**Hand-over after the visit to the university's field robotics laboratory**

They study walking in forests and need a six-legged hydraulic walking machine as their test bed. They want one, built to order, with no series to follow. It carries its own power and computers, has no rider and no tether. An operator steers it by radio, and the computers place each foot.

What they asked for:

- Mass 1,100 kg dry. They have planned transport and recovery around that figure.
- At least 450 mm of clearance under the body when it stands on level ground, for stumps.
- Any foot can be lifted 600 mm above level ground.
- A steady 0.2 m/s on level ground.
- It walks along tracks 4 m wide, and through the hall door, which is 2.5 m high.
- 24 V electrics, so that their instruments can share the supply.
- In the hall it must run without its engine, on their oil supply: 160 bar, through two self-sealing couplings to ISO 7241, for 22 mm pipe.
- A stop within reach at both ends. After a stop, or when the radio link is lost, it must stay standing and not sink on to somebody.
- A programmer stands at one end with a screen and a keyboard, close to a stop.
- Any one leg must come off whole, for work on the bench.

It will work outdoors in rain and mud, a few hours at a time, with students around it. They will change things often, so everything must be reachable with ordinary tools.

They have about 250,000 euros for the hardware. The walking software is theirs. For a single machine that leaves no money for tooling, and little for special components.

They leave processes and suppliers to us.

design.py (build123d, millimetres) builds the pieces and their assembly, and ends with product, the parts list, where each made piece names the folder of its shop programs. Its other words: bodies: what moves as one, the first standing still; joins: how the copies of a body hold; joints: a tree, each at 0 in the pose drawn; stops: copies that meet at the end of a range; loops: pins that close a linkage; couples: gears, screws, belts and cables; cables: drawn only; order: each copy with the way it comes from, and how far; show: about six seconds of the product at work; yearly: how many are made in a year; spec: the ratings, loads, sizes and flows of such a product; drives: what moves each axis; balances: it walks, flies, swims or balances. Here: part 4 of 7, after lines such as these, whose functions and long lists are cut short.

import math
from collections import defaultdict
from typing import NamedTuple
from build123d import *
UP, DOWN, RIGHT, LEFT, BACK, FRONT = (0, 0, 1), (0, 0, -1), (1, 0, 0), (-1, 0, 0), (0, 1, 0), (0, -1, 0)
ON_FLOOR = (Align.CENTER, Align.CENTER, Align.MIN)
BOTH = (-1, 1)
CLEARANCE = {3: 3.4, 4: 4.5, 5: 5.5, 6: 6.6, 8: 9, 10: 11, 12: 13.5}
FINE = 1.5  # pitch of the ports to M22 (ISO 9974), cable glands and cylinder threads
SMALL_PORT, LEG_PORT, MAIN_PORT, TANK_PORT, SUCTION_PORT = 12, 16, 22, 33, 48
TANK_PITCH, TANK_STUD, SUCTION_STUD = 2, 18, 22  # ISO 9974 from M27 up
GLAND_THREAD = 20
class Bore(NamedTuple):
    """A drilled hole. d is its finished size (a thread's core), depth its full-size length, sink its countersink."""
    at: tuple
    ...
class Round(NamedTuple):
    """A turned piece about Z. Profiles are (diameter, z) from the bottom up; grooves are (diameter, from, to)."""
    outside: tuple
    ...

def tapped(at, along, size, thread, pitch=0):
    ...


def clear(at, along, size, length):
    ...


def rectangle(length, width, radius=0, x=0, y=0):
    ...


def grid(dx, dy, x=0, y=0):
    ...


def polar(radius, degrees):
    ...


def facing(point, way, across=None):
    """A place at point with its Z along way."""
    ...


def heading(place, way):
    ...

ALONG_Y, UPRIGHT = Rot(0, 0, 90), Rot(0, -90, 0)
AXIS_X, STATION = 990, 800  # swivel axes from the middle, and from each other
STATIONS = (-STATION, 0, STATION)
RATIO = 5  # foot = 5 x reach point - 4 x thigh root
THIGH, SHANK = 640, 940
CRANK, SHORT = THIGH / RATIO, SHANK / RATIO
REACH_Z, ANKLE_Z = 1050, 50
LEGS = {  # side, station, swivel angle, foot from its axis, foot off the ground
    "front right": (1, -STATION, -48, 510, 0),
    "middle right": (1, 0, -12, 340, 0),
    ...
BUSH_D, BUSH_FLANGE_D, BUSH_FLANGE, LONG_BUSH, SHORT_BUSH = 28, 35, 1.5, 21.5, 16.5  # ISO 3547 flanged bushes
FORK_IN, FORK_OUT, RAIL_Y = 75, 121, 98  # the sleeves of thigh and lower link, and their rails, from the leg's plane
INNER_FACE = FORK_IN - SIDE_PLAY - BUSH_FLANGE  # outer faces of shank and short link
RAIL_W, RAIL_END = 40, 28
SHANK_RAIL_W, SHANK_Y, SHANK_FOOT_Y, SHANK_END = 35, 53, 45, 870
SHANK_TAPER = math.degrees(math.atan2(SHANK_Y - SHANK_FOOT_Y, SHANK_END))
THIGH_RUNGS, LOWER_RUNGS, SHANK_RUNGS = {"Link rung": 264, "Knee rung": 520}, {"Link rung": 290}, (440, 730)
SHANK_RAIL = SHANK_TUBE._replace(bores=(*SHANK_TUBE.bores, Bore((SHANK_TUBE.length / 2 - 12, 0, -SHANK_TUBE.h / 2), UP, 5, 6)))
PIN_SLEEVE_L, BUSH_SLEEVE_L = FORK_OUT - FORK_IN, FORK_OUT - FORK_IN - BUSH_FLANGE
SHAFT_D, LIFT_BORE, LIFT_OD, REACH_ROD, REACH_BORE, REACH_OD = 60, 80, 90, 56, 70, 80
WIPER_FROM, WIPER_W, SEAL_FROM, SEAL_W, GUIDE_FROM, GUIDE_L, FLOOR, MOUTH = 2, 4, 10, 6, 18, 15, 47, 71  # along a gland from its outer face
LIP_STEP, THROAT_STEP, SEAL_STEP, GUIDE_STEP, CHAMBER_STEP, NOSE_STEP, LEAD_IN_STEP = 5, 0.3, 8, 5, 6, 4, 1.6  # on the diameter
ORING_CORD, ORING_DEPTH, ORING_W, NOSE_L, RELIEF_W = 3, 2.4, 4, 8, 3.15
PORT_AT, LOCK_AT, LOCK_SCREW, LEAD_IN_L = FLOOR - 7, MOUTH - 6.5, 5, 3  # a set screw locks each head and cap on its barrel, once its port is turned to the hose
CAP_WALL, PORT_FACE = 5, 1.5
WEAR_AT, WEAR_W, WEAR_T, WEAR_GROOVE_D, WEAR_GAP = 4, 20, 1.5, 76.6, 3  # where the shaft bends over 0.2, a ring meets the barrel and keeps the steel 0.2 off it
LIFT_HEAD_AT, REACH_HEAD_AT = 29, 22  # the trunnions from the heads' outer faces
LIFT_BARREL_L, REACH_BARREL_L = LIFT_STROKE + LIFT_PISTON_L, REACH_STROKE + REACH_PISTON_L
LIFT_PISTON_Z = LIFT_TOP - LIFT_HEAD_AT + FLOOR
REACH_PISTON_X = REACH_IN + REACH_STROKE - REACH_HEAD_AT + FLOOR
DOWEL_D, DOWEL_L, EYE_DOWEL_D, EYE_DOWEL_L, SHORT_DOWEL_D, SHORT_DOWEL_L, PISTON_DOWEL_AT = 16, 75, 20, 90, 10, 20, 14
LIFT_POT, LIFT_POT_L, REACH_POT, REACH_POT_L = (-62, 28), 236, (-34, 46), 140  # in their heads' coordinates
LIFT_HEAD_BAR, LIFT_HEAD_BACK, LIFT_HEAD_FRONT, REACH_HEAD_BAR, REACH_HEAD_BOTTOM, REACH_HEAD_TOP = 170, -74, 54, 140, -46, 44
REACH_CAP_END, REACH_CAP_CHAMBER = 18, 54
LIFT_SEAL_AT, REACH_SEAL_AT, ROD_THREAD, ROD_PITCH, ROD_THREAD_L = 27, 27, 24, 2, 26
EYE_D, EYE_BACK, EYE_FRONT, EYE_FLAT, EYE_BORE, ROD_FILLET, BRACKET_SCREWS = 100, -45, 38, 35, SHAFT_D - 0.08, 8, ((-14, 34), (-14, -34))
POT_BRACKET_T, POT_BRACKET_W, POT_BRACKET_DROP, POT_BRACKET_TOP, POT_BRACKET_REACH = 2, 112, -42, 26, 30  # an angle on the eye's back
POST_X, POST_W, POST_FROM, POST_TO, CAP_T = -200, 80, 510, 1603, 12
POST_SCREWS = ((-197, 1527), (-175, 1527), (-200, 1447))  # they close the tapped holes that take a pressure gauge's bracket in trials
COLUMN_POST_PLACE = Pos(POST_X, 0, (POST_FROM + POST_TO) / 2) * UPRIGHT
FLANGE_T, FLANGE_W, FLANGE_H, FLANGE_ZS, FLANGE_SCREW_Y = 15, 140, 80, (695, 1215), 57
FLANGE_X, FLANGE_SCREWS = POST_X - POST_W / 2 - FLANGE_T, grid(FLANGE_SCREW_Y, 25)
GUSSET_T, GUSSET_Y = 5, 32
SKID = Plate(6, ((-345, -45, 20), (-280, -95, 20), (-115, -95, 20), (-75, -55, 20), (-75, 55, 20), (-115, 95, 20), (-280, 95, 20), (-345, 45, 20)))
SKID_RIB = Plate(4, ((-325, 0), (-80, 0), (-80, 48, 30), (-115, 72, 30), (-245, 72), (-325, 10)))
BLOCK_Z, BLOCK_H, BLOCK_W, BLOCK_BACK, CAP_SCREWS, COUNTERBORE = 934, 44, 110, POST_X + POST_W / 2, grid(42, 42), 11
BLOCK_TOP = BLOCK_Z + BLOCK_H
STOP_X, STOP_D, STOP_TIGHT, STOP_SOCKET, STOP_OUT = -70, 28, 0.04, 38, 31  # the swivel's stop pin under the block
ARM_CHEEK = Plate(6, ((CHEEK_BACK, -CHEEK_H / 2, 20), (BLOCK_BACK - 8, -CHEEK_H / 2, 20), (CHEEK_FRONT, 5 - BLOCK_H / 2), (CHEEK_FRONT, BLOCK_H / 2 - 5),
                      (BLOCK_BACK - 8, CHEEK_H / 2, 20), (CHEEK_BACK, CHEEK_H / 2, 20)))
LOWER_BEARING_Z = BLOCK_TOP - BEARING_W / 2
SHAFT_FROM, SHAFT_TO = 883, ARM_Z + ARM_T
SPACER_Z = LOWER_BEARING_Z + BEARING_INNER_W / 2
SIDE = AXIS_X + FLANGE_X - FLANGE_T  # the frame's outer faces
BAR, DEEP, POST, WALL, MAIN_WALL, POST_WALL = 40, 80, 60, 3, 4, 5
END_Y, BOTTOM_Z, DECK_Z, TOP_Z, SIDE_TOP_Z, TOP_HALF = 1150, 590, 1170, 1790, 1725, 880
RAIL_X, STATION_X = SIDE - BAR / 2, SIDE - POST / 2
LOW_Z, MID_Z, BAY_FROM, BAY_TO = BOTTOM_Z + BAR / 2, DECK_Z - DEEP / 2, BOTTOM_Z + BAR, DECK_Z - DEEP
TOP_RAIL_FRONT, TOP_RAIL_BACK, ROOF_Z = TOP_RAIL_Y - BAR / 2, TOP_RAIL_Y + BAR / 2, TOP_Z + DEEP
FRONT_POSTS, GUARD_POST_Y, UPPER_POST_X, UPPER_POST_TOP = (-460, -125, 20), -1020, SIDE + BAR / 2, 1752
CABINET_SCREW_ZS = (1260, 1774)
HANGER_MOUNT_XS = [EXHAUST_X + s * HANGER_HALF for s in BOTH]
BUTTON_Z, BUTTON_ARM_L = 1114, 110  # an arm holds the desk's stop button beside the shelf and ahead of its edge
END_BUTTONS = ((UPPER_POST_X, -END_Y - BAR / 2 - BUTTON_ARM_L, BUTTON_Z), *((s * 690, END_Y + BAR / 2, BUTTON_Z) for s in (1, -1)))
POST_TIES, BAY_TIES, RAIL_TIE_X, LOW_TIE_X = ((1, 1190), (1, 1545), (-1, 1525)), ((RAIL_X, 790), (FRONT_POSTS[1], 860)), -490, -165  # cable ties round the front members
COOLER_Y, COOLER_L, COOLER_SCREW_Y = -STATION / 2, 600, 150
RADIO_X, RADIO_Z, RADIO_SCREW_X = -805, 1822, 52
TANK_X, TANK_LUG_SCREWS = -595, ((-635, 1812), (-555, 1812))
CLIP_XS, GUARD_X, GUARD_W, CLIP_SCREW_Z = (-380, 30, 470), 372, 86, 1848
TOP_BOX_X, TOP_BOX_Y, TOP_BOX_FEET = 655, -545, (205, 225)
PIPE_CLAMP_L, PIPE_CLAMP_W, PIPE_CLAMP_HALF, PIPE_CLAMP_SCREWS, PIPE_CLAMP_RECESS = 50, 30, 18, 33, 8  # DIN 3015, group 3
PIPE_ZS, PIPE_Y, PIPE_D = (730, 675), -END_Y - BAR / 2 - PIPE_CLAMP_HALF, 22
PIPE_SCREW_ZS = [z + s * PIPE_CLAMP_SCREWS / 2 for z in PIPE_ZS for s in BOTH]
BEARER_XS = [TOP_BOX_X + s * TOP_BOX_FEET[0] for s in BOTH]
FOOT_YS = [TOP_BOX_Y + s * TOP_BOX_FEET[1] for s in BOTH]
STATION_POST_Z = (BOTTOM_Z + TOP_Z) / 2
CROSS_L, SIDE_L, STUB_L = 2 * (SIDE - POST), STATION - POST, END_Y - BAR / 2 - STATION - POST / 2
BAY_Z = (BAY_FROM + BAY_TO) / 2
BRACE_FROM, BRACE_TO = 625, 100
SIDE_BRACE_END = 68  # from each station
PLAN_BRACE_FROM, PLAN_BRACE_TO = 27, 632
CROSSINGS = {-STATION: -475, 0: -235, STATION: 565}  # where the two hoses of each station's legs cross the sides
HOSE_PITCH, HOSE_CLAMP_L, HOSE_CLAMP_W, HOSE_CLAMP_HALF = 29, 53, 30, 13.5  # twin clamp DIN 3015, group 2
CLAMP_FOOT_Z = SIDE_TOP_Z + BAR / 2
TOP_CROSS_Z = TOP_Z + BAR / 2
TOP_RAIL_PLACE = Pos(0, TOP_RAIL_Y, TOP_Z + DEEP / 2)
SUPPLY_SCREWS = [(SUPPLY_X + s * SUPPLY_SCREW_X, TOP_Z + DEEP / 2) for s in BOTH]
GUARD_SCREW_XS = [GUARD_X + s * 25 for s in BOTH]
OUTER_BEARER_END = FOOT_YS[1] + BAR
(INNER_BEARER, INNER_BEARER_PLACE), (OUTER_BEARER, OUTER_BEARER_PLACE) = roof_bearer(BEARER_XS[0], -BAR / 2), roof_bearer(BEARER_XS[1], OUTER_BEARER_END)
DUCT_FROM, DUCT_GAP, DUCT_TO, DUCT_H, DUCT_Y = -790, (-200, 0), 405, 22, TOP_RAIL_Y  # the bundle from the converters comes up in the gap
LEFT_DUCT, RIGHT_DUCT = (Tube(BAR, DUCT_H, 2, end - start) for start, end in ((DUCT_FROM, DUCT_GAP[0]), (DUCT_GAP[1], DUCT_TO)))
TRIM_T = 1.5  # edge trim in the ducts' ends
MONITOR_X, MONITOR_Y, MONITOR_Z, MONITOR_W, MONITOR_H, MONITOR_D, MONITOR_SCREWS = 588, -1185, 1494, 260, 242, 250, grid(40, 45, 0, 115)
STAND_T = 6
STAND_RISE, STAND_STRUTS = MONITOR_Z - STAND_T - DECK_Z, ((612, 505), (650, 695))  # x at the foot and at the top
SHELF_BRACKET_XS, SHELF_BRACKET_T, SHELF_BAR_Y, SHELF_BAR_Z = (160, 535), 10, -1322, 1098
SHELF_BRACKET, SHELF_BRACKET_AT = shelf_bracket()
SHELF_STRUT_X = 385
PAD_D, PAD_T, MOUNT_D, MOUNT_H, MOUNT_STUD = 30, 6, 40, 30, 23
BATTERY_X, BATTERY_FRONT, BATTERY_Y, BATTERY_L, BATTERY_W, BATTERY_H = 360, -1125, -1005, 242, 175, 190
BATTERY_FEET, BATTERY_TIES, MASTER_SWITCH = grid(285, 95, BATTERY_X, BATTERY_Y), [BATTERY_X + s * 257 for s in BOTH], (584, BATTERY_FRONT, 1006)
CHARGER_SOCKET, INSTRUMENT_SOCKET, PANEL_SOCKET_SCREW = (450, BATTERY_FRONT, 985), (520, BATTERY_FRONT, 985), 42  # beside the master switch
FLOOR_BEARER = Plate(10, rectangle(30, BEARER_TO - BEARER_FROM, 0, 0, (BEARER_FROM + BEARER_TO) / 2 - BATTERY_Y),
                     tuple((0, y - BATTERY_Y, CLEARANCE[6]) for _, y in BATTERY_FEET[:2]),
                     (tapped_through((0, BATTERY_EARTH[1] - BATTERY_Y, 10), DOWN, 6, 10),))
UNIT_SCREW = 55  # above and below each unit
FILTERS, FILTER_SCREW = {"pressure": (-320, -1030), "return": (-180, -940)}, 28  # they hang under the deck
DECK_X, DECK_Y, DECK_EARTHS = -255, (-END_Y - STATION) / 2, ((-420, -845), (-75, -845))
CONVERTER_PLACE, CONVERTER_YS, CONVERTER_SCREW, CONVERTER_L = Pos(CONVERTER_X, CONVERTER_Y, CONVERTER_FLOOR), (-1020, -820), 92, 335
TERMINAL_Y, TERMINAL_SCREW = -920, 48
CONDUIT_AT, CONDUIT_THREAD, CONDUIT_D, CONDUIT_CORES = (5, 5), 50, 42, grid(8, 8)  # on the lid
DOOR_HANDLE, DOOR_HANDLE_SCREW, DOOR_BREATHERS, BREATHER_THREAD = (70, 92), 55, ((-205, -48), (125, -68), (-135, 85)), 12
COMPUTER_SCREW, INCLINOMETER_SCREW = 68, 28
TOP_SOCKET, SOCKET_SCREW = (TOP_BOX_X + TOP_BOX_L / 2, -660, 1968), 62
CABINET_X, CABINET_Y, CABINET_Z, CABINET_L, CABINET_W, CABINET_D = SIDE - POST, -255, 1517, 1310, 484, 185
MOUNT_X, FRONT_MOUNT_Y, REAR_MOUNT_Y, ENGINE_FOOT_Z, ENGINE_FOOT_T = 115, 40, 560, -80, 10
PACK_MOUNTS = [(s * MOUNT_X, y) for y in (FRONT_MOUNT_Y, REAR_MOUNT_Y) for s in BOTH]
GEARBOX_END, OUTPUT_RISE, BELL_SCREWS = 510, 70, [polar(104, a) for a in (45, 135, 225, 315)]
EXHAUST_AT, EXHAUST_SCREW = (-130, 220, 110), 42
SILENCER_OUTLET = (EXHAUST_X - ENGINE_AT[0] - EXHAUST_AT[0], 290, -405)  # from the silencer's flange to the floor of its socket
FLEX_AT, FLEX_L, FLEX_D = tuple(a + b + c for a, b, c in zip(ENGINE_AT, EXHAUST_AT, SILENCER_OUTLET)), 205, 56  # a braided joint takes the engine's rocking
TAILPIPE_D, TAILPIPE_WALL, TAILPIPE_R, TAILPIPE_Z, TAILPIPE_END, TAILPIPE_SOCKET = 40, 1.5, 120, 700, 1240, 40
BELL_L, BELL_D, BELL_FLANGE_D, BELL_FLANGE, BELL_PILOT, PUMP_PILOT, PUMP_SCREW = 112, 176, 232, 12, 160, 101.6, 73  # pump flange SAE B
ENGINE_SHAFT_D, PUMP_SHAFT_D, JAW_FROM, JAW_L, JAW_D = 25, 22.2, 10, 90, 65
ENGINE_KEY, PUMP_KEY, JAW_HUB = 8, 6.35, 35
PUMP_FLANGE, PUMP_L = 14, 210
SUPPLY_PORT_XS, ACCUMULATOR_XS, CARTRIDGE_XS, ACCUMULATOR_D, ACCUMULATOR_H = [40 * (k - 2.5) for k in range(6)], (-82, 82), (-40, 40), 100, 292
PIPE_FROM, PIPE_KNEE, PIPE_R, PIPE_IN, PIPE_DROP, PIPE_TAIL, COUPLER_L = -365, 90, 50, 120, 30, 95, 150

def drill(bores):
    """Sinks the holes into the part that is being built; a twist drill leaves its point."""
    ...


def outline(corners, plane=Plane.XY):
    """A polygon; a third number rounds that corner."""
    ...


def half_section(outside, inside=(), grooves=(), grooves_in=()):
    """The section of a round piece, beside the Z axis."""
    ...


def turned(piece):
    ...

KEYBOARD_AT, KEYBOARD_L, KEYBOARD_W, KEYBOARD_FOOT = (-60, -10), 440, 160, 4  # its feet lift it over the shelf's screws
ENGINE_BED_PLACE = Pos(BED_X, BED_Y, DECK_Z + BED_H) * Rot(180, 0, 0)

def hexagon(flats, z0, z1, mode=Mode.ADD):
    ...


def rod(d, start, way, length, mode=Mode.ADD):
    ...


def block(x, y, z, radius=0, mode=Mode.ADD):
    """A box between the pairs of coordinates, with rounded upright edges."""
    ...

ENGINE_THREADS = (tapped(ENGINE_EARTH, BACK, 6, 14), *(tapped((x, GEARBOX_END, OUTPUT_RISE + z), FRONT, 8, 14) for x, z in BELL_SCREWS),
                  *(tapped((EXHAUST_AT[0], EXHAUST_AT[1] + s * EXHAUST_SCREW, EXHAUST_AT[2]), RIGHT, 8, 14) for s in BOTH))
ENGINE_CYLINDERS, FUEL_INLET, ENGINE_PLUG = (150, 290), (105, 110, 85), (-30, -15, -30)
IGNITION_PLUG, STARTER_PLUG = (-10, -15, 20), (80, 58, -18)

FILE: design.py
def make_engine():
    """Two finned cylinders in line along Y, the fan in front, carburettors on the right, and the gearbox behind."""
    with BuildPart() as part:
        rod(140, (0, 0, 0), BACK, 410)
        foot = (FRONT_MOUNT_Y - 22, FRONT_MOUNT_Y + 22)
        block((-135, 135), foot, (ENGINE_FOOT_Z, ENGINE_FOOT_Z + ENGINE_FOOT_T), 10)
        block((-60, 60), foot, (ENGINE_FOOT_Z, -30))
        for y in ENGINE_CYLINDERS:
            rod(18, (0, y, 240), UP, 48)  # spark plug cap
            rod(46, (40, y, 120), RIGHT, 95)  # carburettor
            rod(42, (105, y, 70), UP, 115)
        block((135, 205), (100, 340), (75, 165), 30)  # air filter
        rod(10, (FUEL_INLET[0], 140, FUEL_INLET[2]), FRONT, 140 - FUEL_INLET[1])
        rod(170, (0, 0, 150), BACK, 78)  # fan housing
        rod(146, (0, 0, 150), BACK, 14, Mode.SUBTRACT)
        rod(56, (0, -8, 150), BACK, 24)
        for turn in range(0, 180, 30):
            with Locations(Pos(0, 8, 150) * Rot(0, turn, 0)):
                Box(150, 14, 5)
        rod(72, (92, 70, -18), BACK, 170)  # starter
        rod(96, (-95, 70, -10), BACK, 130)  # alternator
        for d, plug in ((24, ENGINE_PLUG), (16, IGNITION_PLUG), (16, STARTER_PLUG)):
            rod(d, plug, BACK, 20)
        block((EXHAUST_AT[0], -60), (115, 325), (80, 140), 8)  # exhaust manifold
        rod(150, (0, 410, 20), BACK, 60)  # gearbox
        rod(170, (0, 420, OUTPUT_RISE), BACK, GEARBOX_END - 420)
        rod(BELL_FLANGE_D, (0, GEARBOX_END - 20, OUTPUT_RISE), BACK, 20)
        rod(BELL_PILOT - 0.1, (0, GEARBOX_END, OUTPUT_RISE), BACK, 4)
        with Locations(facing((0, GEARBOX_END, OUTPUT_RISE), BACK)):
            add(shaft_room(ENGINE_SHAFT_D), mode=Mode.SUBTRACT)
        drill([*ENGINE_THREADS, *(clear((x, y, ENGINE_FOOT_Z), UP, 8, ENGINE_FOOT_T) for x, y in PACK_MOUNTS[:2]), Bore(EXHAUST_AT, RIGHT, 45, 20, flat=True)])
        with Locations(*((0, y, 0) for y in ENGINE_CYLINDERS)):
            add(turned(Round(((132, 40), (132, 246)), grooves=tuple((96, z, z + 11) for z in range(77, 240, 16)))))
    return part.part


def shaft_room(d):
    return turned(Round(((d + 20.1, -40.2), (d + 20.1, -19.8), (d + 0.1, -19.8), (d + 0.1, 10))))


def keyed_shaft(d, key, start, end):
    with BuildPart() as part:
        revolve(half_section(((d + 20, -40), (d + 20, -20), (d, -20), (d, end - 1), (d - 2, end))), Axis.Z)
        block((0, d / 2 + 2.8), (-key / 2, key / 2), (start, end - 2))
    return part.part


def make_engine_shaft():
    return keyed_shaft(ENGINE_SHAFT_D, ENGINE_KEY, JAW_FROM + 2, JAW_FROM + JAW_HUB - 2)


def make_pump_shaft():
    return keyed_shaft(PUMP_SHAFT_D, PUMP_KEY, BELL_L - JAW_FROM - JAW_L + 2, BELL_L - JAW_FROM - JAW_L + JAW_HUB - 2)


def make_jaw_coupling():
    with BuildPart() as part:
        revolve(half_section(((JAW_D, 0), (JAW_D, JAW_L)), grooves=((JAW_D - 4, JAW_HUB, JAW_HUB + 3), (JAW_D - 4, JAW_L - JAW_HUB - 3, JAW_L - JAW_HUB))), Axis.Z)
        for d, key, z in ((ENGINE_SHAFT_D, ENGINE_KEY, 0), (PUMP_SHAFT_D + 0.04, PUMP_KEY, JAW_L - JAW_HUB)):
            rod(d, (0, 0, z), UP, JAW_HUB, Mode.SUBTRACT)
            block((0, d / 2 + 3), (-key / 2 - 0.02, key / 2 + 0.02), (z, z + JAW_HUB), mode=Mode.SUBTRACT)
    return part.part


PUMP_SUCTION, PUMP_PRESSURE, PUMP_DRAIN = (-26, 0, -PUMP_L), (38, 0, -PUMP_L), (0, 62, -50)
PUMP_THREADS = (tapped(PUMP_SUCTION, UP, SUCTION_PORT, SUCTION_STUD + 3, TANK_PITCH), tapped(PUMP_PRESSURE, UP, MAIN_PORT, 14, FINE), tapped(PUMP_DRAIN, FRONT, SMALL_PORT, 13, FINE))


def make_pump():
    """Its flange face is at z = 0 with the shaft along +z; the compensator is at +y."""
    with BuildPart() as part:
        extrude(outline(((-102, 0, 14), (0, -74, 58), (102, 0, 14), (0, 74, 58))), PUMP_FLANGE, dir=DOWN)
        rod(PUMP_PILOT - 0.05, (0, 0, 0), UP, 9)
        block((-56, 56), (-62, 62), (-PUMP_L, -PUMP_FLANGE), 24)
        block((-22, 22), (60, 105), (-PUMP_L + 10, -PUMP_L + 90), 4)
        rod(22, (0, 85, -PUMP_L + 90), UP, 40)
        add(shaft_room(PUMP_SHAFT_D), mode=Mode.SUBTRACT)
        drill([*PUMP_THREADS, *(clear((s * PUMP_SCREW, 0, 0), DOWN, 12, PUMP_FLANGE) for s in BOTH)])
    return part.part


def make_silencer():
    """From its flange; the can lies along Y, below and to the left, and its down pipe ends in a socket with a band clamp."""
    x, y, z = SILENCER_OUTLET
    mouth = (x, y, z - TAILPIPE_SOCKET)
    with BuildPart() as part:
        block((-8, 0), (-56, 56), (-28, 28))
        rod(48, (-8, 0, 0), LEFT, 110)
        rod(48, (x, 0, 24), DOWN, 90)
        with Locations(facing((x, -80, -105), BACK)):
            add(turned(Round(((60, 0), (120, 30), (120, 440), (60, 470)))))
        rod(TAILPIPE_D + 3, mouth, UP, -105 - mouth[2])
        rod(TAILPIPE_D + 9, (x, y, mouth[2] + 5), UP, 20)
        rod(TAILPIPE_D, mouth, UP, TAILPIPE_SOCKET, Mode.SUBTRACT)
        rod(TAILPIPE_D - 2 * TAILPIPE_WALL, mouth, UP, 300, Mode.SUBTRACT)
        drill([clear((0, s * EXHAUST_SCREW, 0), LEFT, 8, 8) for s in BOTH] + [Bore((0, 0, 0), LEFT, 44, 60, flat=True)])
    return part.part


def make_flex_joint():
    """A spigot for the silencer's socket, braided bellows, and a socket with a band clamp."""
    mouth, socket_d, bore = -FLEX_L - TAILPIPE_SOCKET, TAILPIPE_D + 3, TAILPIPE_D - 2 * TAILPIPE_WALL
    band = ((socket_d, mouth + 5), (socket_d + 6, mouth + 5), (socket_d + 6, mouth + 25), (socket_d, mouth + 25))
    braid = ((socket_d, 5 - FLEX_L), (FLEX_D, 10 - FLEX_L), (FLEX_D, -TAILPIPE_SOCKET - 10), (TAILPIPE_D, -TAILPIPE_SOCKET - 5))
    return turned(Round(((socket_d, mouth), *band, *braid, (TAILPIPE_D, 0)), ((TAILPIPE_D, mouth), (TAILPIPE_D, -FLEX_L), (bore, -FLEX_L), (bore, 0))))


def make_rubber_mount():
    """A rubber bobbin with a stud below and a nut above."""
    return turned(Round(((8, -MOUNT_STUD), (8, 0), (MOUNT_D, 0), (MOUNT_D, 3), (MOUNT_D - 5, MOUNT_H / 2), (MOUNT_D, MOUNT_H - 3), (MOUNT_D, MOUNT_H)),
                        ((0, MOUNT_H - 14), (8, MOUNT_H - 14), (8, MOUNT_H))))


FILTER_HEAD, FILTER_L, FILTER_PORT_Y, FILTER_PORT_DROP = 56, 300, 68, 108
FILTER_THREADS = tuple(tapped((s * FILTER_SCREW, 0, 0), DOWN, 8, 14) for s in BOTH)


def make_filter():
    """It hangs from z = 0; both hoses leave downward through elbows on the head."""
    with BuildPart() as part:
        block((-45, 45), (-48, 48), (-FILTER_HEAD, 0), 12)
        revolve(half_section(((30, -FILTER_L), (30, 14 - FILTER_L), (60, 14 - FILTER_L), (88, 34 - FILTER_L), (88, -FILTER_HEAD))), Axis.Z)
        for s in BOTH:
            rod(26, (0, s * 48, -30), (0, s, 0), FILTER_PORT_Y - 48)
            rod(28, (0, s * FILTER_PORT_Y, -14), DOWN, FILTER_PORT_DROP - 14)
        drill(FILTER_THREADS)
    return part.part


COOLER_H, COOLER_CORE, COOLER_PORT_X, COOLER_PORT_END = 420, 94, 275, 125


def make_cooler():
    """Core and fan, from the middle of its mounting face; its length lies along X and the fan stands along Z."""
    half = (MID_Z - LOW_Z) / 2
    with BuildPart() as part:
        block((-COOLER_L / 2, COOLER_L / 2), (-COOLER_H / 2, COOLER_H / 2), (0, COOLER_CORE), 6)
        for y in range(-190, 200, 20):
            block((-245, 245), (y - 3, y + 3), (0, 4), mode=Mode.SUBTRACT)
        for s in BOTH:
            block((s * COOLER_SCREW_Y - 15, s * COOLER_SCREW_Y + 15), (-half - 12, half + 12), (0, 3))
            rod(28, (s * COOLER_PORT_X, s * 150, COOLER_CORE), UP, COOLER_PORT_END - COOLER_CORE)
        rod(380, (0, 0, COOLER_CORE), UP, 45)
        rod(364, (0, 0, COOLER_CORE + 30), UP, 15, Mode.SUBTRACT)
        rod(110, (0, 0, COOLER_CORE), UP, 85)
        with Locations((0, 0, COOLER_CORE + 37)), PolarLocations(110, 8):
            Box(150, 8, 15)
        drill([clear((x, y, 0), UP, 6, 3) for x, y in grid(COOLER_SCREW_Y, half)])
    return part.part


def make_accumulator():
    r = ACCUMULATOR_D / 2
    with BuildPart() as part:
        revolve(outline(((0, -11), (MAIN_PORT / 2, -11), (MAIN_PORT / 2, 0), (19, 0), (19, 14), (r, 14, 16), (r, ACCUMULATOR_H - 12, 22), (11, ACCUMULATOR_H - 12),
                         (11, ACCUMULATOR_H), (0, ACCUMULATOR_H)), Plane.XZ), Axis.Z)
        hexagon(41, 1, 12)
    return part.part


CARTRIDGE_L = 78


def make_cartridge(coil, nose):
    """A valve that screws into the supply block, with a solenoid coil or an adjusting screw."""
    with BuildPart() as part:
        revolve(half_section(((13.96, -nose), (13.96, -12), (MAIN_PORT, -12), (MAIN_PORT, 0), (24, 0), (24, 14), (coil, 14), (coil, CARTRIDGE_L - 12),
                              (14, CARTRIDGE_L - 12), (14, CARTRIDGE_L))), Axis.Z)
        hexagon(27, 1, 12)
    return part.part


def make_filler_cap():
    return turned(Round(((TANK_PORT, -11), (TANK_PORT, 0), (56, 0), (56, 8), (48, 12))))


def make_level_glass():
    with BuildPart() as part:
        revolve(half_section(((TANK_PORT, -14), (TANK_PORT, 0), (40, 0), (40, 2))), Axis.Z)
        hexagon(41, 2, 10)
        rod(26, (0, 0, 10), DOWN, 2, Mode.SUBTRACT)
    return part.part


FUEL_TAP_L = 34


def make_fuel_tap():
    with BuildPart() as part:
        revolve(half_section(((SMALL_PORT, -12), (SMALL_PORT, 0), (18, 0), (18, 22), (7, 22), (7, FUEL_TAP_L))), Axis.Z)
        block((6, 15), (-3, 3), (4, 20))
        Hole(2)
    return part.part


LEG_HOSE = 16


def make_hose_clamp_half():
    """One half of a twin clamp, from its flat back."""
    with BuildPart() as part:
        block((-HOSE_CLAMP_W / 2, HOSE_CLAMP_W / 2), (-HOSE_CLAMP_L / 2, HOSE_CLAMP_L / 2), (0, HOSE_CLAMP_HALF), 2)
        for s in BOTH:
            rod(LEG_HOSE, (-HOSE_CLAMP_W, s * HOSE_PITCH / 2, HOSE_CLAMP_HALF), RIGHT, 2 * HOSE_CLAMP_W, Mode.SUBTRACT)
        Hole(CLEARANCE[8] / 2)
    return part.part


def make_pipe_clamp_half():
    """One half of a single clamp, from its flat back."""
    with BuildPart() as part:
        block((-PIPE_CLAMP_W / 2, PIPE_CLAMP_W / 2), (-PIPE_CLAMP_L / 2, PIPE_CLAMP_L / 2), (0, PIPE_CLAMP_HALF), 2)
        rod(PIPE_D, (-PIPE_CLAMP_W, 0, PIPE_CLAMP_HALF), RIGHT, 2 * PIPE_CLAMP_W, Mode.SUBTRACT)
        with Locations(*(facing((0, s * PIPE_CLAMP_SCREWS / 2, 0), DOWN) for s in BOTH)):
            CounterBoreHole(CLEARANCE[6] / 2, 5.5, PIPE_CLAMP_RECESS)
    return part.part


def make_quick_coupling():
    with BuildPart() as part:
        revolve(half_section(((28, -18), (28, 30), (32, 30), (32, 62), (36, 64), (36, 110), (30, 112), (30, COUPLER_L - 18)),
                             ((PIPE_D, -18), (PIPE_D, 0), (14, 0), (14, 90), (0, 90)), grooves=((33, 80, 84), (33, 92, 96))), Axis.Z)
        for z in (-18, 12):
            hexagon(32, z, z + 16)
        rod(PIPE_D, (0, 0, -18), UP, 18, Mode.SUBTRACT)
        rod(14, (0, 0, 0), UP, 90, Mode.SUBTRACT)
    return part.part


# ---------------------------------------------------------------- electrics

BATTERY_POSTS = [(s * 95, 58) for s in BOTH]


def make_battery():
    with BuildPart() as part:
        block((-BATTERY_L / 2, BATTERY_L / 2), (-BATTERY_W / 2, BATTERY_W / 2), (0, BATTERY_H), 6)
        for x, y in BATTERY_POSTS:
            rod(18, (x, y, BATTERY_H), UP, 18)
    return part.part


BATTERY_FUSE_H, EYELET_T, EYELET_L, EYELET_RISE = 36, 2, 34, 6


def make_battery_fuse():
    """Its clamp sits on the battery's post, from 4 above the top."""
    with BuildPart() as part:
        block((-14, 14), (-14, 14), (4, BATTERY_FUSE_H), 3)
        rod(18, (0, 0, 0), UP, 18, Mode.SUBTRACT)
    return part.part


def make_cable_lug():
    """The cable leaves along +x."""
    with BuildPart() as part:
        block((-7, 16), (-6, 6), (0, EYELET_T), 3)
        Hole(CLEARANCE[6] / 2)
        rod(2 * EYELET_RISE - 1, (12, 0, EYELET_RISE), RIGHT, EYELET_L - 12)
    return part.part


def make_edge_trim():
    """It lines a duct's end, which lies at z = 0."""
    w, h = (size / 2 - RIGHT_DUCT.wall for size in (BAR, DUCT_H))
    with BuildPart() as part:
        block((-BAR / 2, BAR / 2), (-DUCT_H / 2, DUCT_H / 2), (0, TRIM_T))
        block((-w, w), (-h, h), (-8, 0))
        block((TRIM_T - w, w - TRIM_T), (TRIM_T - h, h - TRIM_T), (-8, TRIM_T), mode=Mode.SUBTRACT)
    return part.part


def make_master_switch():
    with BuildPart() as part:
        revolve(half_section(((19, -45), (19, -8), (GLAND_THREAD, -8), (GLAND_THREAD, 0), (28, 0), (28, 6))), Axis.Z)
        block((-18, 18), (-5, 5), (6, 22), 3)
    return part.part


SWITCH_BACK = 45


def make_start_switch():
    """With its key in the lock."""
    with BuildPart() as part:
        revolve(half_section(((19, -SWITCH_BACK), (19, -8), (GLAND_THREAD, -8), (GLAND_THREAD, 0), (26, 0), (26, 3), (18, 5))), Axis.Z)
        extrude(outline(((-4, 5), (4, 5), (4, 10), (11, 14, 4), (11, 32, 8), (-11, 32, 8), (-11, 14, 4), (-4, 10)), Plane.XZ), 1, both=True)
    return part.part


GLAND_H = 24


def make_cable_gland():
    with BuildPart() as part:
        revolve(half_section(((GLAND_THREAD, -9), (GLAND_THREAD, 0), (23, 0), (23, 18), (18, GLAND_H))), Axis.Z)
        hexagon(24, 0, 4)
        hexagon(24, 8, 18)
        Hole(6.5)
    return part.part


def make_gland_nut():
    with BuildPart() as part:
        hexagon(24, 0, 4)
        Hole(GLAND_THREAD / 2)
    return part.part


CONDUIT_H, HANDLE_THREADS = 70, [tapped((s * DOOR_HANDLE_SCREW, 0, 0), UP, 5, 12) for s in BOTH]


def make_conduit_fitting():
    return turned(Round(((CONDUIT_THREAD, -14), (CONDUIT_THREAD, 0), (84, 0), (84, 12), (72, 40), (62, CONDUIT_H)), ((CONDUIT_D + 2, -14), (CONDUIT_D + 2, CONDUIT_H))))


CONDUIT_SEAL_H, FEEDER = 22, 10


def make_conduit_seal():
    """The insert that the fitting squeezes round its four cables."""
    with BuildPart() as part:
        Cylinder(CONDUIT_D / 2 + 2.5, CONDUIT_SEAL_H, align=ON_FLOOR)
        with Locations(*CONDUIT_CORES):
            Hole(FEEDER / 2)
    return part.part


def make_door_handle():
    half = DOOR_HANDLE_SCREW
    with BuildPart() as part:
        extrude(outline(((-half - 8, 0), (8 - half, 0), (8 - half, 20, 6), (half - 8, 20, 6), (half - 8, 0), (half + 8, 0), (half + 8, 30, 10), (-half - 8, 30, 10)),
                        Plane.XZ), 8, both=True)
        drill(HANDLE_THREADS)
    return part.part


def make_breather():
    with BuildPart() as part:
        revolve(half_section(((BREATHER_THREAD, -8), (BREATHER_THREAD, 0), (17, 0), (17, 6), (13, 8))), Axis.Z)
        hexagon(17, 0, 3)
    return part.part


def make_breather_nut():
    with BuildPart() as part:
        hexagon(17, 0, 4)
        Hole(BREATHER_THREAD / 2)
    return part.part


TIE_W, TIE_T = 5, 1.2


def make_cable_tie(h):
    """Drawn round a member that is BAR by h."""
    with BuildPart() as part:
        block((-BAR / 2 - TIE_T, BAR / 2 + TIE_T), (-h / 2 - TIE_T, h / 2 + TIE_T), (-TIE_W / 2, TIE_W / 2), TIE_T)
        block((-BAR / 2, BAR / 2), (-h / 2, h / 2), (-TIE_W / 2, TIE_W / 2), mode=Mode.SUBTRACT)
    return part.part


def make_conduit_nut():
    with BuildPart() as part:
        hexagon(60, 0, 8)
        Hole(CONDUIT_THREAD / 2)
    return part.part


def cased(length, width, high, screw, size):
    """A unit on a flange with two screws along X."""
    with BuildPart() as part:
        block((-screw - size - 3, screw + size + 3), (-width / 2, width / 2), (0, 3), 3)
        block((-length / 2, length / 2), (-width / 2, width / 2), (3, high), 3)
        drill([clear((s * screw, 0, 3), DOWN, size, 3) for s in BOTH])
    return part.part


COMPUTER_W, COMPUTER_H, UNIT_H, CONVERTER_H, INCLINOMETER_H, RADIO_T, RADIO_H = 110, 55, 95, 70, 30, 32, 50


def make_computer():
    return cased(118, COMPUTER_W, COMPUTER_H, COMPUTER_SCREW, 4)


def make_inclinometer():
    return cased(40, 40, INCLINOMETER_H, INCLINOMETER_SCREW, 4)


def make_converter():
    return cased(164, 110, CONVERTER_H, CONVERTER_SCREW, 5)


def make_fuse_box():
    return cased(90, 100, UNIT_H, UNIT_SCREW, 5)


def make_safety_relay():
    return cased(90, 45, UNIT_H, UNIT_SCREW, 5)


TERMINAL_H, RELAY_H, RELAY_T = 30, 48, 30


def make_relay():
    return cased(90, RELAY_T, RELAY_H, UNIT_SCREW, 5)


def make_terminal_block():
    return cased(80, 50, TERMINAL_H, TERMINAL_SCREW, 5)


def make_contactor():
    return cased(90, 70, UNIT_H, UNIT_SCREW, 5)


def make_operator_socket():
    return cased(104, 56, 34, SOCKET_SCREW, 5)


def make_panel_socket():
    return cased(70, 50, 34, PANEL_SOCKET_SCREW, 5)


def make_keyboard():
    with BuildPart() as part:
        block((-KEYBOARD_L / 2, KEYBOARD_L / 2), (-KEYBOARD_W / 2, KEYBOARD_W / 2), (KEYBOARD_FOOT, 18), 6)
        for x, y in grid(150, 60):
            rod(16, (x, y, 0), UP, KEYBOARD_FOOT + 1)
        with BuildSketch(Plane.XY.offset(18)) as keys:
            with GridLocations(29, 29, 14, 5):
                Rectangle(25, 25)
        extrude(keys.sketch, 4)
    return part.part


AERIAL_AT = tapped((-30, RADIO_H / 2, RADIO_T / 2), FRONT, 8, 10)


def make_radio():
    with BuildPart() as part:
        add(cased(88, RADIO_H, RADIO_T, RADIO_SCREW_X, 5))
        drill([AERIAL_AT])
    return part.part


def make_aerial():
    return turned(Round(((8, -8), (8, 0), (16, 0), (14, 50), (6, 60), (5, 280))))


def make_stop_button():
    with BuildPart() as part:
        block((-26, 26), (-26, 26), (0, 52), 6)
        revolve(half_section(((GLAND_THREAD, -8), (GLAND_THREAD, 0), (22, 0), (22, 64), (40, 64), (40, 72), (28, 78))), Axis.Z)
    return part.part


MONITOR_THREADS = tuple(tapped((x, y, 0), UP, 6, 12) for x, y in MONITOR_SCREWS)
SCREEN_W, SCREEN_H, SCREEN_X, SCREEN_Z, SCREEN_DEPTH, SCREEN_T, SCREEN_LAP, SCREEN_BED = 198, 152, -8, 134, 8, 4, 4, 1.5


def screen_slab(margin, y0, y1, mode=Mode.ADD):
    """The bezel's opening with a margin all round, between two depths."""
    extrude(outline(rectangle(SCREEN_W + 2 * margin, SCREEN_H + 2 * margin, 8 + margin, SCREEN_X, SCREEN_Z), Plane.XZ.offset(-y0)), y1 - y0, dir=BACK, mode=mode)


GLASS = (SCREEN_LAP, SCREEN_DEPTH - SCREEN_T, SCREEN_DEPTH)
GLASS_BED = (SCREEN_LAP + SCREEN_BED, SCREEN_DEPTH - SCREEN_T - SCREEN_BED, SCREEN_DEPTH + SCREEN_BED)


def make_monitor():
    """From the middle of its lower front edge: a bezel, and a hood that narrows round the tube."""
    with BuildPart() as part:
        hood = [outline(rectangle(w, h, r, 0, h / 2), Plane.XZ.offset(-y)) for y, w, h, r in ((0, MONITOR_W, MONITOR_H, 8), (60, MONITOR_W, MONITOR_H, 8),
                (170, 230, 222, 16), (MONITOR_D, 170, 180, 24))]
        loft(hood, ruled=True)
        screen_slab(0, 0, SCREEN_DEPTH, Mode.SUBTRACT)
        screen_slab(*GLASS_BED, Mode.SUBTRACT)
        drill(MONITOR_THREADS)
    return part.part


def make_screen():
    with BuildPart() as part:
        screen_slab(*GLASS)
    return part.part


def make_screen_rim():
    with BuildPart() as part:
        screen_slab(*GLASS_BED)
        screen_slab(*GLASS, Mode.SUBTRACT)
        screen_slab(0, 0, 2 * SCREEN_DEPTH, Mode.SUBTRACT)
    return part.part


# ================================================================ where each copy stands, what holds it, and the order of assembly

PLACES, BODIES, JOINS, ORDER, JOINTS, LOOPS, COUPLES, DRIVES, STOPS = defaultdict(list), defaultdict(list, frame=[]), [], [], [], [], [], [], []
PORTS, PADS = {}, {}  # the copies at which hoses and cables end, and those on which the legs hang

class Bench:
    """Copies that are put together in turn; places and ways are in the bench's own coordinates."""

    def __init__(self, name=None, place=Location(), body="frame"):
        self.name, self.place, self.body, self.steps = name, place, body, [] if name else ORDER

    def copy(self, piece, place, body=None, **joins):
        PLACES[piece].append(self.place * place)
        name = f"{piece}-{len(PLACES[piece])}"
        BODIES[body or self.body].append(name)
        for kind, others in joins.items():
            JOINS.extend([name, other, kind] for other in ([others] if isinstance(others, str) else others))
        return name

    def step(self, names, way=UP, travel=100, path=None):
        if path:
            self.steps.append({"put": names, "path": [[round(v * Vector(move).length, 3) for v in heading(self.place, move)] for move in path]})
        else:
            self.steps.append({"put": names, "from": heading(self.place, way), "travel": travel} if self.steps else {"put": names})

    def put(self, piece, place, way=UP, travel=100, path=None, body=None, **joins):
        name = self.copy(piece, place, body, **joins)
        self.step([name], way, travel, path)
        return name

    def screw(self, piece, points, way, travel=40, across=None, body=None, then=(), **joins):
        """Copies whose own Z points the way they come from; then gives the moves that lead on outward."""
        names = [self.copy(piece, facing(p, way, across), body, **joins) for p in points]
        self.step(names, way, travel, then and [tuple(travel * v for v in way), *then])
        return names

    def take(self, other, way=UP, travel=100, path=None):
        ORDER.append({"group": other.name, "steps": other.steps})
        self.step(["@" + other.name], way, travel, path)

    def on(self, place, body=None):
        """The same bench in other coordinates."""
        other = Bench("", self.place * place, body or self.body)
        other.name, other.steps = self.name, self.steps
        return other


def flip(way):
    return tuple(-v for v in way)


def sloping(foot, top, square=UP):
    """The place of a strut between two points, on faces that look along square."""
    along = (Vector(top) - Vector(foot)).normalized()
    return facing((Vector(foot) + Vector(top)) / 2, along.cross(along.cross(Vector(square))), along)


shop = Bench()


# ---------------------------------------------------------------- frame: TIG welded, painted afterwards

def weld_frame():
    posts, lows, mids, rails, tops, clamp_posts = {}, {}, {}, {}, {}, {}
    for k, y in enumerate(STATIONS):
        for s in BOTH if k else ():
            cooler = (s, k) == (-1, 1)
            for piece, z in (("Cooler low rail" if cooler else "Side rail", LOW_Z), ("Cooler mid rail" if cooler else "Mid side rail", MID_Z), ("Side rail", SIDE_TOP_Z)):
                rails[s, k, z] = shop.put(piece, Pos(s * RAIL_X, y - STATION / 2, z) * ALONG_Y, BACK, weld=posts[s, k - 1])
        for s in BOTH:
            if s > 0:
                lows[k] = shop.put("Hanger cross rail" if k else "Low cross rail", Pos(0, y, LOW_Z), BACK, weld=posts[-1, k])
                mids[k] = shop.put("Mid cross rail", Pos(0, y, MID_Z), BACK, weld=posts[-1, k])
            held = [rails[s, k, z] for z in (LOW_Z, MID_Z, SIDE_TOP_Z) if k] + ([lows[k], mids[k]] if s > 0 else [])
            posts[s, k] = shop.put("Station post", Pos(s * STATION_X, y, STATION_POST_Z) * Rot(0, 0, 90 - 90 * s) * UPRIGHT, BACK, weld=held)
        for s in BOTH if k else ():
            far = y or -STATION
            near_end, far_end = (math.copysign(run, far) for run in (SIDE_BRACE_END, STATION - SIDE_BRACE_END))
            shop.put("Side brace", sloping((s * RAIL_X, near_end, BAY_FROM), (s * RAIL_X, far_end, BAY_TO)), (-s, 0, 0), weld=[rails[s, k, LOW_Z], rails[s, k, MID_Z]])
            for crossing in (c for c in CROSSINGS.values() if c * far > 0):
                shop.put("Clamp foot", Pos(s * RAIL_X, crossing, CLAMP_FOOT_Z), weld=rails[s, k, SIDE_TOP_Z])
        for s in BOTH:
            shop.put("Brace", sloping((s * BRACE_FROM, y, BAY_FROM), (s * BRACE_TO, y, BAY_TO)), BACK, weld=[lows[k], mids[k]])
        piece, place = (("Top rail", TOP_RAIL_PLACE), ("Tank cross rail", Pos(0, y, TOP_CROSS_Z)), ("Top cross rail", Pos(0, y, TOP_CROSS_Z)))[k]
        tops[k] = shop.put(piece, place, weld=[posts[s, k] for s in BOTH])
        if k < 2:
            face, screws = (-BAR / 2, TANK_LUG_SCREWS) if k else (TOP_RAIL_FRONT, (*TANK_LUG_SCREWS, *SUPPLY_SCREWS))
            shop.screw("Rail sleeve", [(x, face, z) for x, z in screws], BACK, 50, weld=tops[k])
        for s in BOTH:
            for z in FLANGE_ZS:
                PADS[s, y, z] = shop.put("Column pad", facing((s * SIDE, y, z), (s, 0, 0), (0, s, 0)), (s, 0, 0), weld=posts[s, k])
    for ties, z, way in ((lows, LOW_Z, DOWN), (mids, MID_Z, UP)):
        for s, end in grid(1, 1):
            near, far = (s * PLAN_BRACE_FROM, end * BAR / 2, z), (s * PLAN_BRACE_TO, end * (STATION - BAR / 2), z)
            shop.put("Plan brace", sloping(near, far, (0, end, 0)), way, weld=[ties[1], ties[1 + end]])
    for end, k in ((1, 2), (-1, 0)):
        out, y = (0, end, 0), end * (STATION + POST / 2 + STUB_L / 2)
        low_stubs, mid_stubs = ([shop.put(piece, Pos(s * RAIL_X, y, z) * ALONG_Y, out, weld=posts[s, k]) for s in BOTH] for piece, z in (("Low stub", LOW_Z),
                ("Mid stub", MID_Z)))
        low, mid = shop.put("Low end rail", Pos(0, end * END_Y, LOW_Z), out, weld=low_stubs), shop.put("Mid end rail", Pos(0, end * END_Y, MID_Z), out, weld=mid_stubs)
        if end > 0:
            shop.screw("Button pad", END_BUTTONS[1:], out, across=RIGHT, weld=mid)
        for x in (-RAIL_X, RAIL_X, *(FRONT_POSTS if end < 0 else ())):
            clamp_posts[x] = shop.put("Clamp post" if x in FRONT_POSTS[1:] else "End post", Pos(x, end * END_Y, BAY_Z) * UPRIGHT, out, weld=[low, mid])
    shop.put("End post", Pos(-RAIL_X, GUARD_POST_Y, BAY_Z) * UPRIGHT, LEFT, weld=[low_stubs[0], mid_stubs[0]])
    uppers = {s: shop.put("Upper post", Pos(s * UPPER_POST_X, -END_Y, (BAY_TO + UPPER_POST_TOP) / 2) * UPRIGHT, FRONT, weld=mid) for s in BOTH}
    for s, upper in uppers.items():
        shop.put("Post cap", Pos(s * UPPER_POST_X, -END_Y, UPPER_POST_TOP), weld=upper)
    button_arm = shop.put("Button arm", Pos(END_BUTTONS[0]) * Pos(0, BUTTON_ARM_L / 2, 0) * ALONG_Y, FRONT, weld=uppers[1])
    shop.screw("Button pad", END_BUTTONS[:1], FRONT, across=RIGHT, weld=button_arm)
    shop.put("Top stay", sloping((UPPER_POST_X, BAR / 2 - END_Y, SIDE_TOP_Z), (RAIL_X, -STATION - POST / 2, SIDE_TOP_Z), BACK), RIGHT, weld=[uppers[1], posts[1, 0]])
    inner = shop.put("Inner bearer", INNER_BEARER_PLACE, weld=[tops[0], tops[1]])
    tie = shop.put("Bearer tie", Pos(TOP_BOX_X, OUTER_BEARER_END - BAR / 2, TOP_Z + DEEP / 2), weld=inner)
    outer = shop.put("Outer bearer", OUTER_BEARER_PLACE, weld=[tops[0], tie])
    spans = {"Left duct": (DUCT_FROM, DUCT_GAP[0]), "Right duct": (DUCT_GAP[1], DUCT_TO)}
    ducts = {shop.put(piece, Pos(sum(ends) / 2, DUCT_Y, ROOF_Z + DUCT_H / 2), weld=tops[0]): ends for piece, ends in spans.items()}
    for x in sorted({x for x, _ in BATTERY_FEET}):
        shop.put("Floor bearer", Pos(x, BATTERY_Y, BAY_FROM - FLOOR_BEARER.t), DOWN, weld=[low, lows[0]])
    shop.put("Deck", Pos(DECK_X, DECK_Y, DECK_Z), weld=[mid, mids[0]])
    shop.put("Engine bed", ENGINE_BED_PLACE, weld=[mids[0], mids[1]])
    struts = [shop.put(piece, sloping((foot, -END_Y, DECK_Z), (top, -END_Y, DECK_Z + STAND_RISE)), FRONT,
                       weld=mid) for piece, (foot, top) in zip(("Left stand strut", "Right stand strut"), STAND_STRUTS)]
    shop.put("Stand plate", Pos(MONITOR_X, MONITOR_Y, MONITOR_Z - STAND_T), FRONT, 250, weld=struts)
    brackets = [shop.put("Shelf bracket", Pos(x, 0, 0) * SHELF_BRACKET_AT, FRONT, weld=mid) for x in SHELF_BRACKET_XS]
    bar = shop.put("Shelf bar", Pos(sum(SHELF_BRACKET_XS) / 2, SHELF_BAR_Y, SHELF_BAR_Z), FRONT, weld=brackets)
    shop.put("Shelf strut", sloping((SHELF_STRUT_X, -END_Y, BAY_FROM), (SHELF_STRUT_X, SHELF_BAR_Y, SHELF_BAR_Z - BAR / 2)), FRONT, weld=[bar, low])

    for duct, ends in ducts.items():
        for s, x in zip(BOTH, ends):
            shop.screw("Edge trim", [(x, DUCT_Y, ROOF_Z + DUCT_H / 2)], (s, 0, 0), 10, BACK, glue=duct)

    def cable_tie(piece, at, along, across, member):
        ORDER.append({"put": [shop.copy(piece, facing(at, along, across), tie=member)], "in_place": "tied"})

    for s, z in POST_TIES:
        cable_tie("Post tie", (s * UPPER_POST_X, -END_Y, z), UP, RIGHT, uppers[s])
    cable_tie("Post tie", (LOW_TIE_X, -END_Y, LOW_Z), RIGHT, BACK, low)
    for x, z in BAY_TIES:
        cable_tie("Post tie", (x, -END_Y, z), UP, RIGHT, clamp_posts[x])
    cable_tie("Rail tie", (RAIL_TIE_X, -END_Y, MID_Z), RIGHT, BACK, mid)

    def rivet(size, points, way, member):
        shop.screw(f"Rivet nut M{size}", points, way, 20, crimp=member)  # each is upset behind the wall

    for k, y in enumerate(STATIONS[:2]):
        rivet(8, [(CABINET_X, y, z) for z in CABINET_SCREW_ZS], LEFT, posts[1, k])
    for k, y in enumerate(STATIONS[1:], 1):
        rivet(8, [(x, y, BAY_FROM) for x in HANGER_MOUNT_XS], UP, lows[k])
    for z in (LOW_Z, MID_Z):
        rivet(6, [(BAR - SIDE, COOLER_Y + s * COOLER_SCREW_Y, z) for s in BOTH], RIGHT, rails[-1, 1, z])
    for x in FRONT_POSTS[1:]:
        rivet(6, [(x, -END_Y - BAR / 2, z) for z in PIPE_SCREW_ZS], FRONT, clamp_posts[x])
    for x, bearer in zip(BEARER_XS, (inner, outer)):
        rivet(8, [(x, y, ROOF_Z) for y in FOOT_YS], UP, bearer)
    rivet(5, [*((RADIO_X + s * RADIO_SCREW_X, TOP_RAIL_FRONT, RADIO_Z) for s in BOTH), *((x, TOP_RAIL_FRONT, CLIP_SCREW_Z) for x in (*CLIP_XS, *GUARD_SCREW_XS))], FRONT,
          tops[0])


# ---------------------------------------------------------------- a leg

class Pose(NamedTuple):
    """Where a leg's pivots stand in its plane, from its foot."""
    root_z: float
    reach_x: float
    thigh: float
    shank: float
    foot: tuple


def pose(foot_x, raised):
    foot_z = ANKLE_Z + raised
    root_z = (RATIO * REACH_Z - foot_z) / (RATIO - 1)
    span, down = math.hypot(foot_x, root_z - foot_z), math.degrees(math.atan2(foot_z - root_z, foot_x))
    at_root, at_foot = (math.degrees(math.acos((a * a + span * span - b * b) / (2 * a * span))) for a, b in ((THIGH, SHANK), (SHANK, THIGH)))
    return Pose(root_z, foot_x / RATIO, down + at_root, down - at_foot, (foot_x, 0, foot_z))


def column_place(leg):
    side, y = LEGS[leg][:2]
    return Pos(side * AXIS_X, y, 0) * Rot(0, 0, 90 - 90 * side)


def weld_column(leg):
    bench = Bench(f"{leg} column", column_place(leg))
    post = bench.put("Column post", COLUMN_POST_PLACE)
    bench.flanges = {z: bench.put("Column flange", facing((FLANGE_X, 0, z), RIGHT, BACK), LEFT, weld=post) for z in FLANGE_ZS}
    bench.block = bench.put("Bearing block", Pos(0, 0, BLOCK_Z), RIGHT, weld=post)
    cap = bench.cap = bench.put("Column cap", Pos(0, 0, POST_TO), weld=post)
    skid = bench.put("Skid", Pos(0, 0, POST_FROM - SKID.t), DOWN, weld=post)
    for s in BOTH:
        bench.put("Column gusset", facing((POST_X + POST_W / 2, s * GUSSET_Y + GUSSET_T / 2, POST_TO), FRONT, RIGHT), (0, s, 0), weld=[post, cap])
        bench.put("Skid rib", facing((0, s * (POST_W + SKID_RIB.t) / 2 + SKID_RIB.t / 2, POST_FROM), FRONT, RIGHT), (0, s, 0), weld=[post, skid])
        bench.put("Arm cheek", facing((0, s * (POST_W + ARM_CHEEK.t) / 2 + ARM_CHEEK.t / 2, BLOCK_Z + BLOCK_H / 2), FRONT, RIGHT), (0, s, 0), weld=[post, bench.block])
    bench.screw("Button screw M5x8", [(x, -POST_W / 2, z) for x, z in POST_SCREWS], FRONT, 15)
    bench.stop = bench.put("Stop pin", Pos(STOP_X, 0, BLOCK_Z), DOWN, 50, press=bench.block)
    return bench


def seal_gland(name, piece, place, body, size, od):
    """A head or cap with its seals; size names them, and is None for the blind cap."""
    bench = Bench(name, place, body)
    bench.gland = bench.put(piece, Location())
    if size:
        bench.put(f"{size} rod seal", Pos(0, 0, SEAL_FROM), UP, 70)
        bench.put(f"{size} guide bush", Pos(0, 0, GUIDE_FROM), UP, 60, press=bench.gland)
        bench.put(f"{size} wiper", Location(), DOWN, 20)
    # O-rings and piston seals sit squeezed in their grooves
    bench.put(f"O-ring {od - NOSE_STEP}", Pos(0, 0, FLOOR + 1 + ORING_W / 2), UP, 40, press=bench.gland)
    return bench


def lock(bench, gland, side, od):
    """The set screw of a head or cap; a brass slug between its tip and the barrel's thread is left out"""
    bench.on(bench.place.inverse() * gland.place, gland.body).screw("Set screw", [(side * (od / 2 + CAP_WALL), 0, LOCK_AT)], (side, 0, 0), 15)


CAP_PORT_ANGLE = 235  # of the lift cap, in the leg's plan


def build_turret(leg, turret, p):
    """The swivel shaft with both cylinders."""
    hub, lift, reach = (f"{leg} {b}" for b in ("turret", "lift", "reach"))
    bench = Bench(f"{leg} shaft", turret, hub)
    shaft = bench.put("Swivel shaft", Pos(0, 0, SHAFT_FROM))
    arm = bench.on(facing((0, 0, REACH_Z), RIGHT, UP))
    reach_arm = arm.put("Reach arm", Location(), LEFT, REACH_Z - SHAFT_FROM + 60, press=shaft)
    bench.put("Eye dowel", facing((0, -EYE_DOWEL_L / 2, REACH_Z), BACK), BACK, 110, press=[shaft, reach_arm])

    head_z = p.root_z - LIFT_HEAD_AT
    lift_head = seal_gland(f"{leg} lift head", "Lift head", turret * Pos(0, 0, head_z), lift, "Lift", LIFT_OD)
    PORTS[leg, "lift head"], = lift_head.screw("Small banjo", [(LIFT_HEAD_BACK, 0, PORT_AT)], LEFT, across=DOWN)
    bench.take(lift_head, UP, SHAFT_TO - head_z + 50)
    piston = Bench(f"{leg} lift piston", turret * Pos(0, 0, LIFT_PISTON_Z), hub)
    lift_piston = piston.put("Lift piston", Location())
    piston.put(f"O-ring {SHAFT_D}", Pos(0, 0, LIFT_SEAL_AT + 1 + ORING_W / 2), UP, 20, press=lift_piston)
    piston.put("Lift piston seal", Pos(0, 0, LIFT_SEAL_AT), UP, 20, press=lift_piston)
    bench.take(piston, UP, SHAFT_TO - LIFT_PISTON_Z + 10)
    bench.put("Dowel", facing((0, -DOWEL_L / 2, LIFT_PISTON_Z + PISTON_DOWEL_AT), BACK), BACK, 90, press=[shaft, lift_piston])
    bench.steps[-1]["aside"] = {name: (0, 0, -MOUTH) for step in lift_head.steps for name in step["put"]}  # the head slides down meanwhile
    bench.put("Wear ring", Pos(0, 0, LIFT_PISTON_Z + WEAR_AT + 0.1), UP, SHAFT_TO - LIFT_PISTON_Z)
    lift_barrel = bench.put("Lift barrel", Pos(0, 0, head_z + FLOOR), UP, SHAFT_TO - head_z, body=lift)
    lift_cap = seal_gland(f"{leg} lift cap", "Lift cap", turret * Pos(0, 0, head_z + 2 * FLOOR + LIFT_BARREL_L) * Rot(0, 0, CAP_PORT_ANGLE) * Rot(180, 0, 0), lift,
                          "Lift", LIFT_OD)
    PORTS[leg, "lift cap"], = lift_cap.screw("Lift lock valve", [(LIFT_OD / 2 + CAP_WALL - PORT_FACE, 0, PORT_AT)], RIGHT, across=UP)
    bench.take(lift_cap, UP, 230)
    lock(bench, lift_head, 1, LIFT_OD)
    lock(bench, lift_cap, -1, LIFT_OD)

    outward, head_x = arm.place, p.reach_x - REACH_HEAD_AT
    reach_head = seal_gland(f"{leg} reach head", "Reach head", outward * Pos(0, 0, head_x), reach, "Reach", REACH_OD)
    PORTS[leg, "reach head"], = reach_head.screw("Small banjo", [(REACH_HEAD_BOTTOM, 0, PORT_AT)], LEFT, across=(0, *polar(-1, 10)))
    arm.take(reach_head, UP, 210)
    piston = Bench(f"{leg} reach piston", outward * Pos(0, 0, REACH_PISTON_X), hub)
    reach_piston = piston.put("Reach piston", Location())
    piston.put("Reach piston seal", Pos(0, 0, REACH_SEAL_AT), UP, 40, press=reach_piston)
    arm.take(piston, UP, 40)
    reach_barrel = arm.put("Reach barrel", Pos(0, 0, head_x + FLOOR), UP, 200, body=reach)
    reach_cap = seal_gland(f"{leg} reach cap", "Reach cap", outward * Pos(0, 0, head_x + 2 * FLOOR + REACH_BARREL_L) * Rot(0, 180, 0), reach, None, REACH_OD)
    PORTS[leg, "reach cap"], = reach_cap.screw("Small banjo", [(REACH_OD / 2 + CAP_WALL - PORT_FACE, 0, PORT_AT)], RIGHT, across=(0, *polar(1, 70)))
    reach_cap.screw("Bleed plug", [(0, 0, REACH_CAP_END)], DOWN, 20)
    arm.take(reach_cap, UP, 60)
    lock(arm, reach_head, -1, REACH_OD)
    lock(arm, reach_cap, -1, REACH_OD)

    back = EYE_BACK - POT_BRACKET_T
    bench.put("Pot bracket", Pos(EYE_BACK, 0, REACH_Z), LEFT)
    bench.screw("Screw M5x10", [(back, y, REACH_Z + z) for z, y in BRACKET_SCREWS], LEFT)
    top = REACH_Z + POT_BRACKET_TOP
    PORTS[leg, "lift pot"] = bench.copy("Lift pot", Pos(*LIFT_POT, head_z + MOUTH), lift)
    bench.step([PORTS[leg, "lift pot"], bench.copy("Lift pot rod", Pos(*LIFT_POT, top))], UP, 620)
    bench.screw("Nut M5", [(*LIFT_POT, top - POT_BRACKET_T)], DOWN, 20)
    y, z = -REACH_POT[1], REACH_Z + REACH_POT[0]
    PORTS[leg, "reach pot"] = bench.copy("Reach pot", facing((head_x + MOUTH, y, z), RIGHT), reach)
    bench.step([PORTS[leg, "reach pot"], bench.copy("Reach pot rod", facing((EYE_BACK, y, z), RIGHT))], RIGHT, 400)
    bench.screw("Nut M5", [(back, y, z)], LEFT, 20)

    bench.put("Shaft spacer", Pos(0, 0, SPACER_Z), DOWN, 150)
    bench.put("Bearing cap", Rot(0, 0, -LEGS[leg][2]) * Pos(0, 0, BLOCK_TOP), DOWN, 120, body="frame")
    bench.outer = bench.copy("Bearing outer ring", Pos(0, 0, LOWER_BEARING_Z), "frame")
    bench.step([bench.outer, bench.copy("Bearing inner ring", Pos(0, 0, LOWER_BEARING_Z))], DOWN, 110)
    bench.shaft, bench.heads, bench.cylinders = shaft, (lift_head.gland, reach_head.gland), ([lift_piston, lift_barrel], [reach_piston, reach_barrel])
    bench.ends = ((lift_piston, lift_cap.gland, lift_head.gland), (reach_piston, reach_cap.gland, reach_head.gland))
    return bench


def weld_fork(name, place, piece, tube, pivots, rungs, rise=0):
    """Thigh or lower link: two rails with rungs, bushed at the root."""
    bench = Bench(name, place, name)
    middle, roots = tube.length / 2 - RAIL_END, []
    rails = [bench.put(piece, Pos(middle, -RAIL_Y, 0))]
    ties = [bench.put(rung, Pos(x, 0, rise) * ALONG_Y, weld=rails) for rung, x in rungs.items()]
    rails.append(bench.put(piece, Pos(middle, RAIL_Y, 0), BACK, weld=ties))
    for s, side in zip(BOTH, rails):
        roots += bench.screw("Bush sleeve", [(0, s * (FORK_IN + BUSH_FLANGE), 0)], (0, s, 0), 50, weld=side)
        bench.screw("Pin sleeve", [(x, s * FORK_IN, 0) for x in pivots], (0, s, 0), 50, weld=side)
    for s, root in zip(BOTH, roots):
        bench.screw("Long bush", [(0, s * FORK_IN, 0)], (0, -s, 0), press=root)
    return bench


def weld_shank(name, place):
    bench = Bench(name, place, name)
    sides = [Pos(0, s * SHANK_Y, 0) * Rot(0, 0, -s * SHANK_TAPER) * Pos(SHANK_RAIL.length / 2 - RAIL_END, 0, 0) for s in BOTH]
    rails = [bench.put("Shank rail", sides[0])]
    ties = [bench.put(piece, Pos(x, 0, 0) * ALONG_Y, weld=rails) for piece, x in zip(("Upper rung", "Bottom rung"), SHANK_RUNGS)]
    rails.append(bench.put("Shank rail", sides[1], BACK, weld=ties))
    bench.put("Ankle plate", facing((SHANK_END, 0, 0), RIGHT, DOWN), RIGHT, weld=rails)
    seats = [bench.screw("Bush sleeve", [(x, s * (INNER_FACE - BUSH_SLEEVE_L), 0) for x in (0, SHORT)], (0, s, 0), 50, weld=side) for s, side in zip(BOTH, rails)]
    for s, pair in zip(BOTH, seats):
        for x, seat in zip((0, SHORT), pair):
            bench.screw("Long bush", [(x, s * (INNER_FACE + BUSH_FLANGE), 0)], (0, s, 0), press=seat)
    return bench
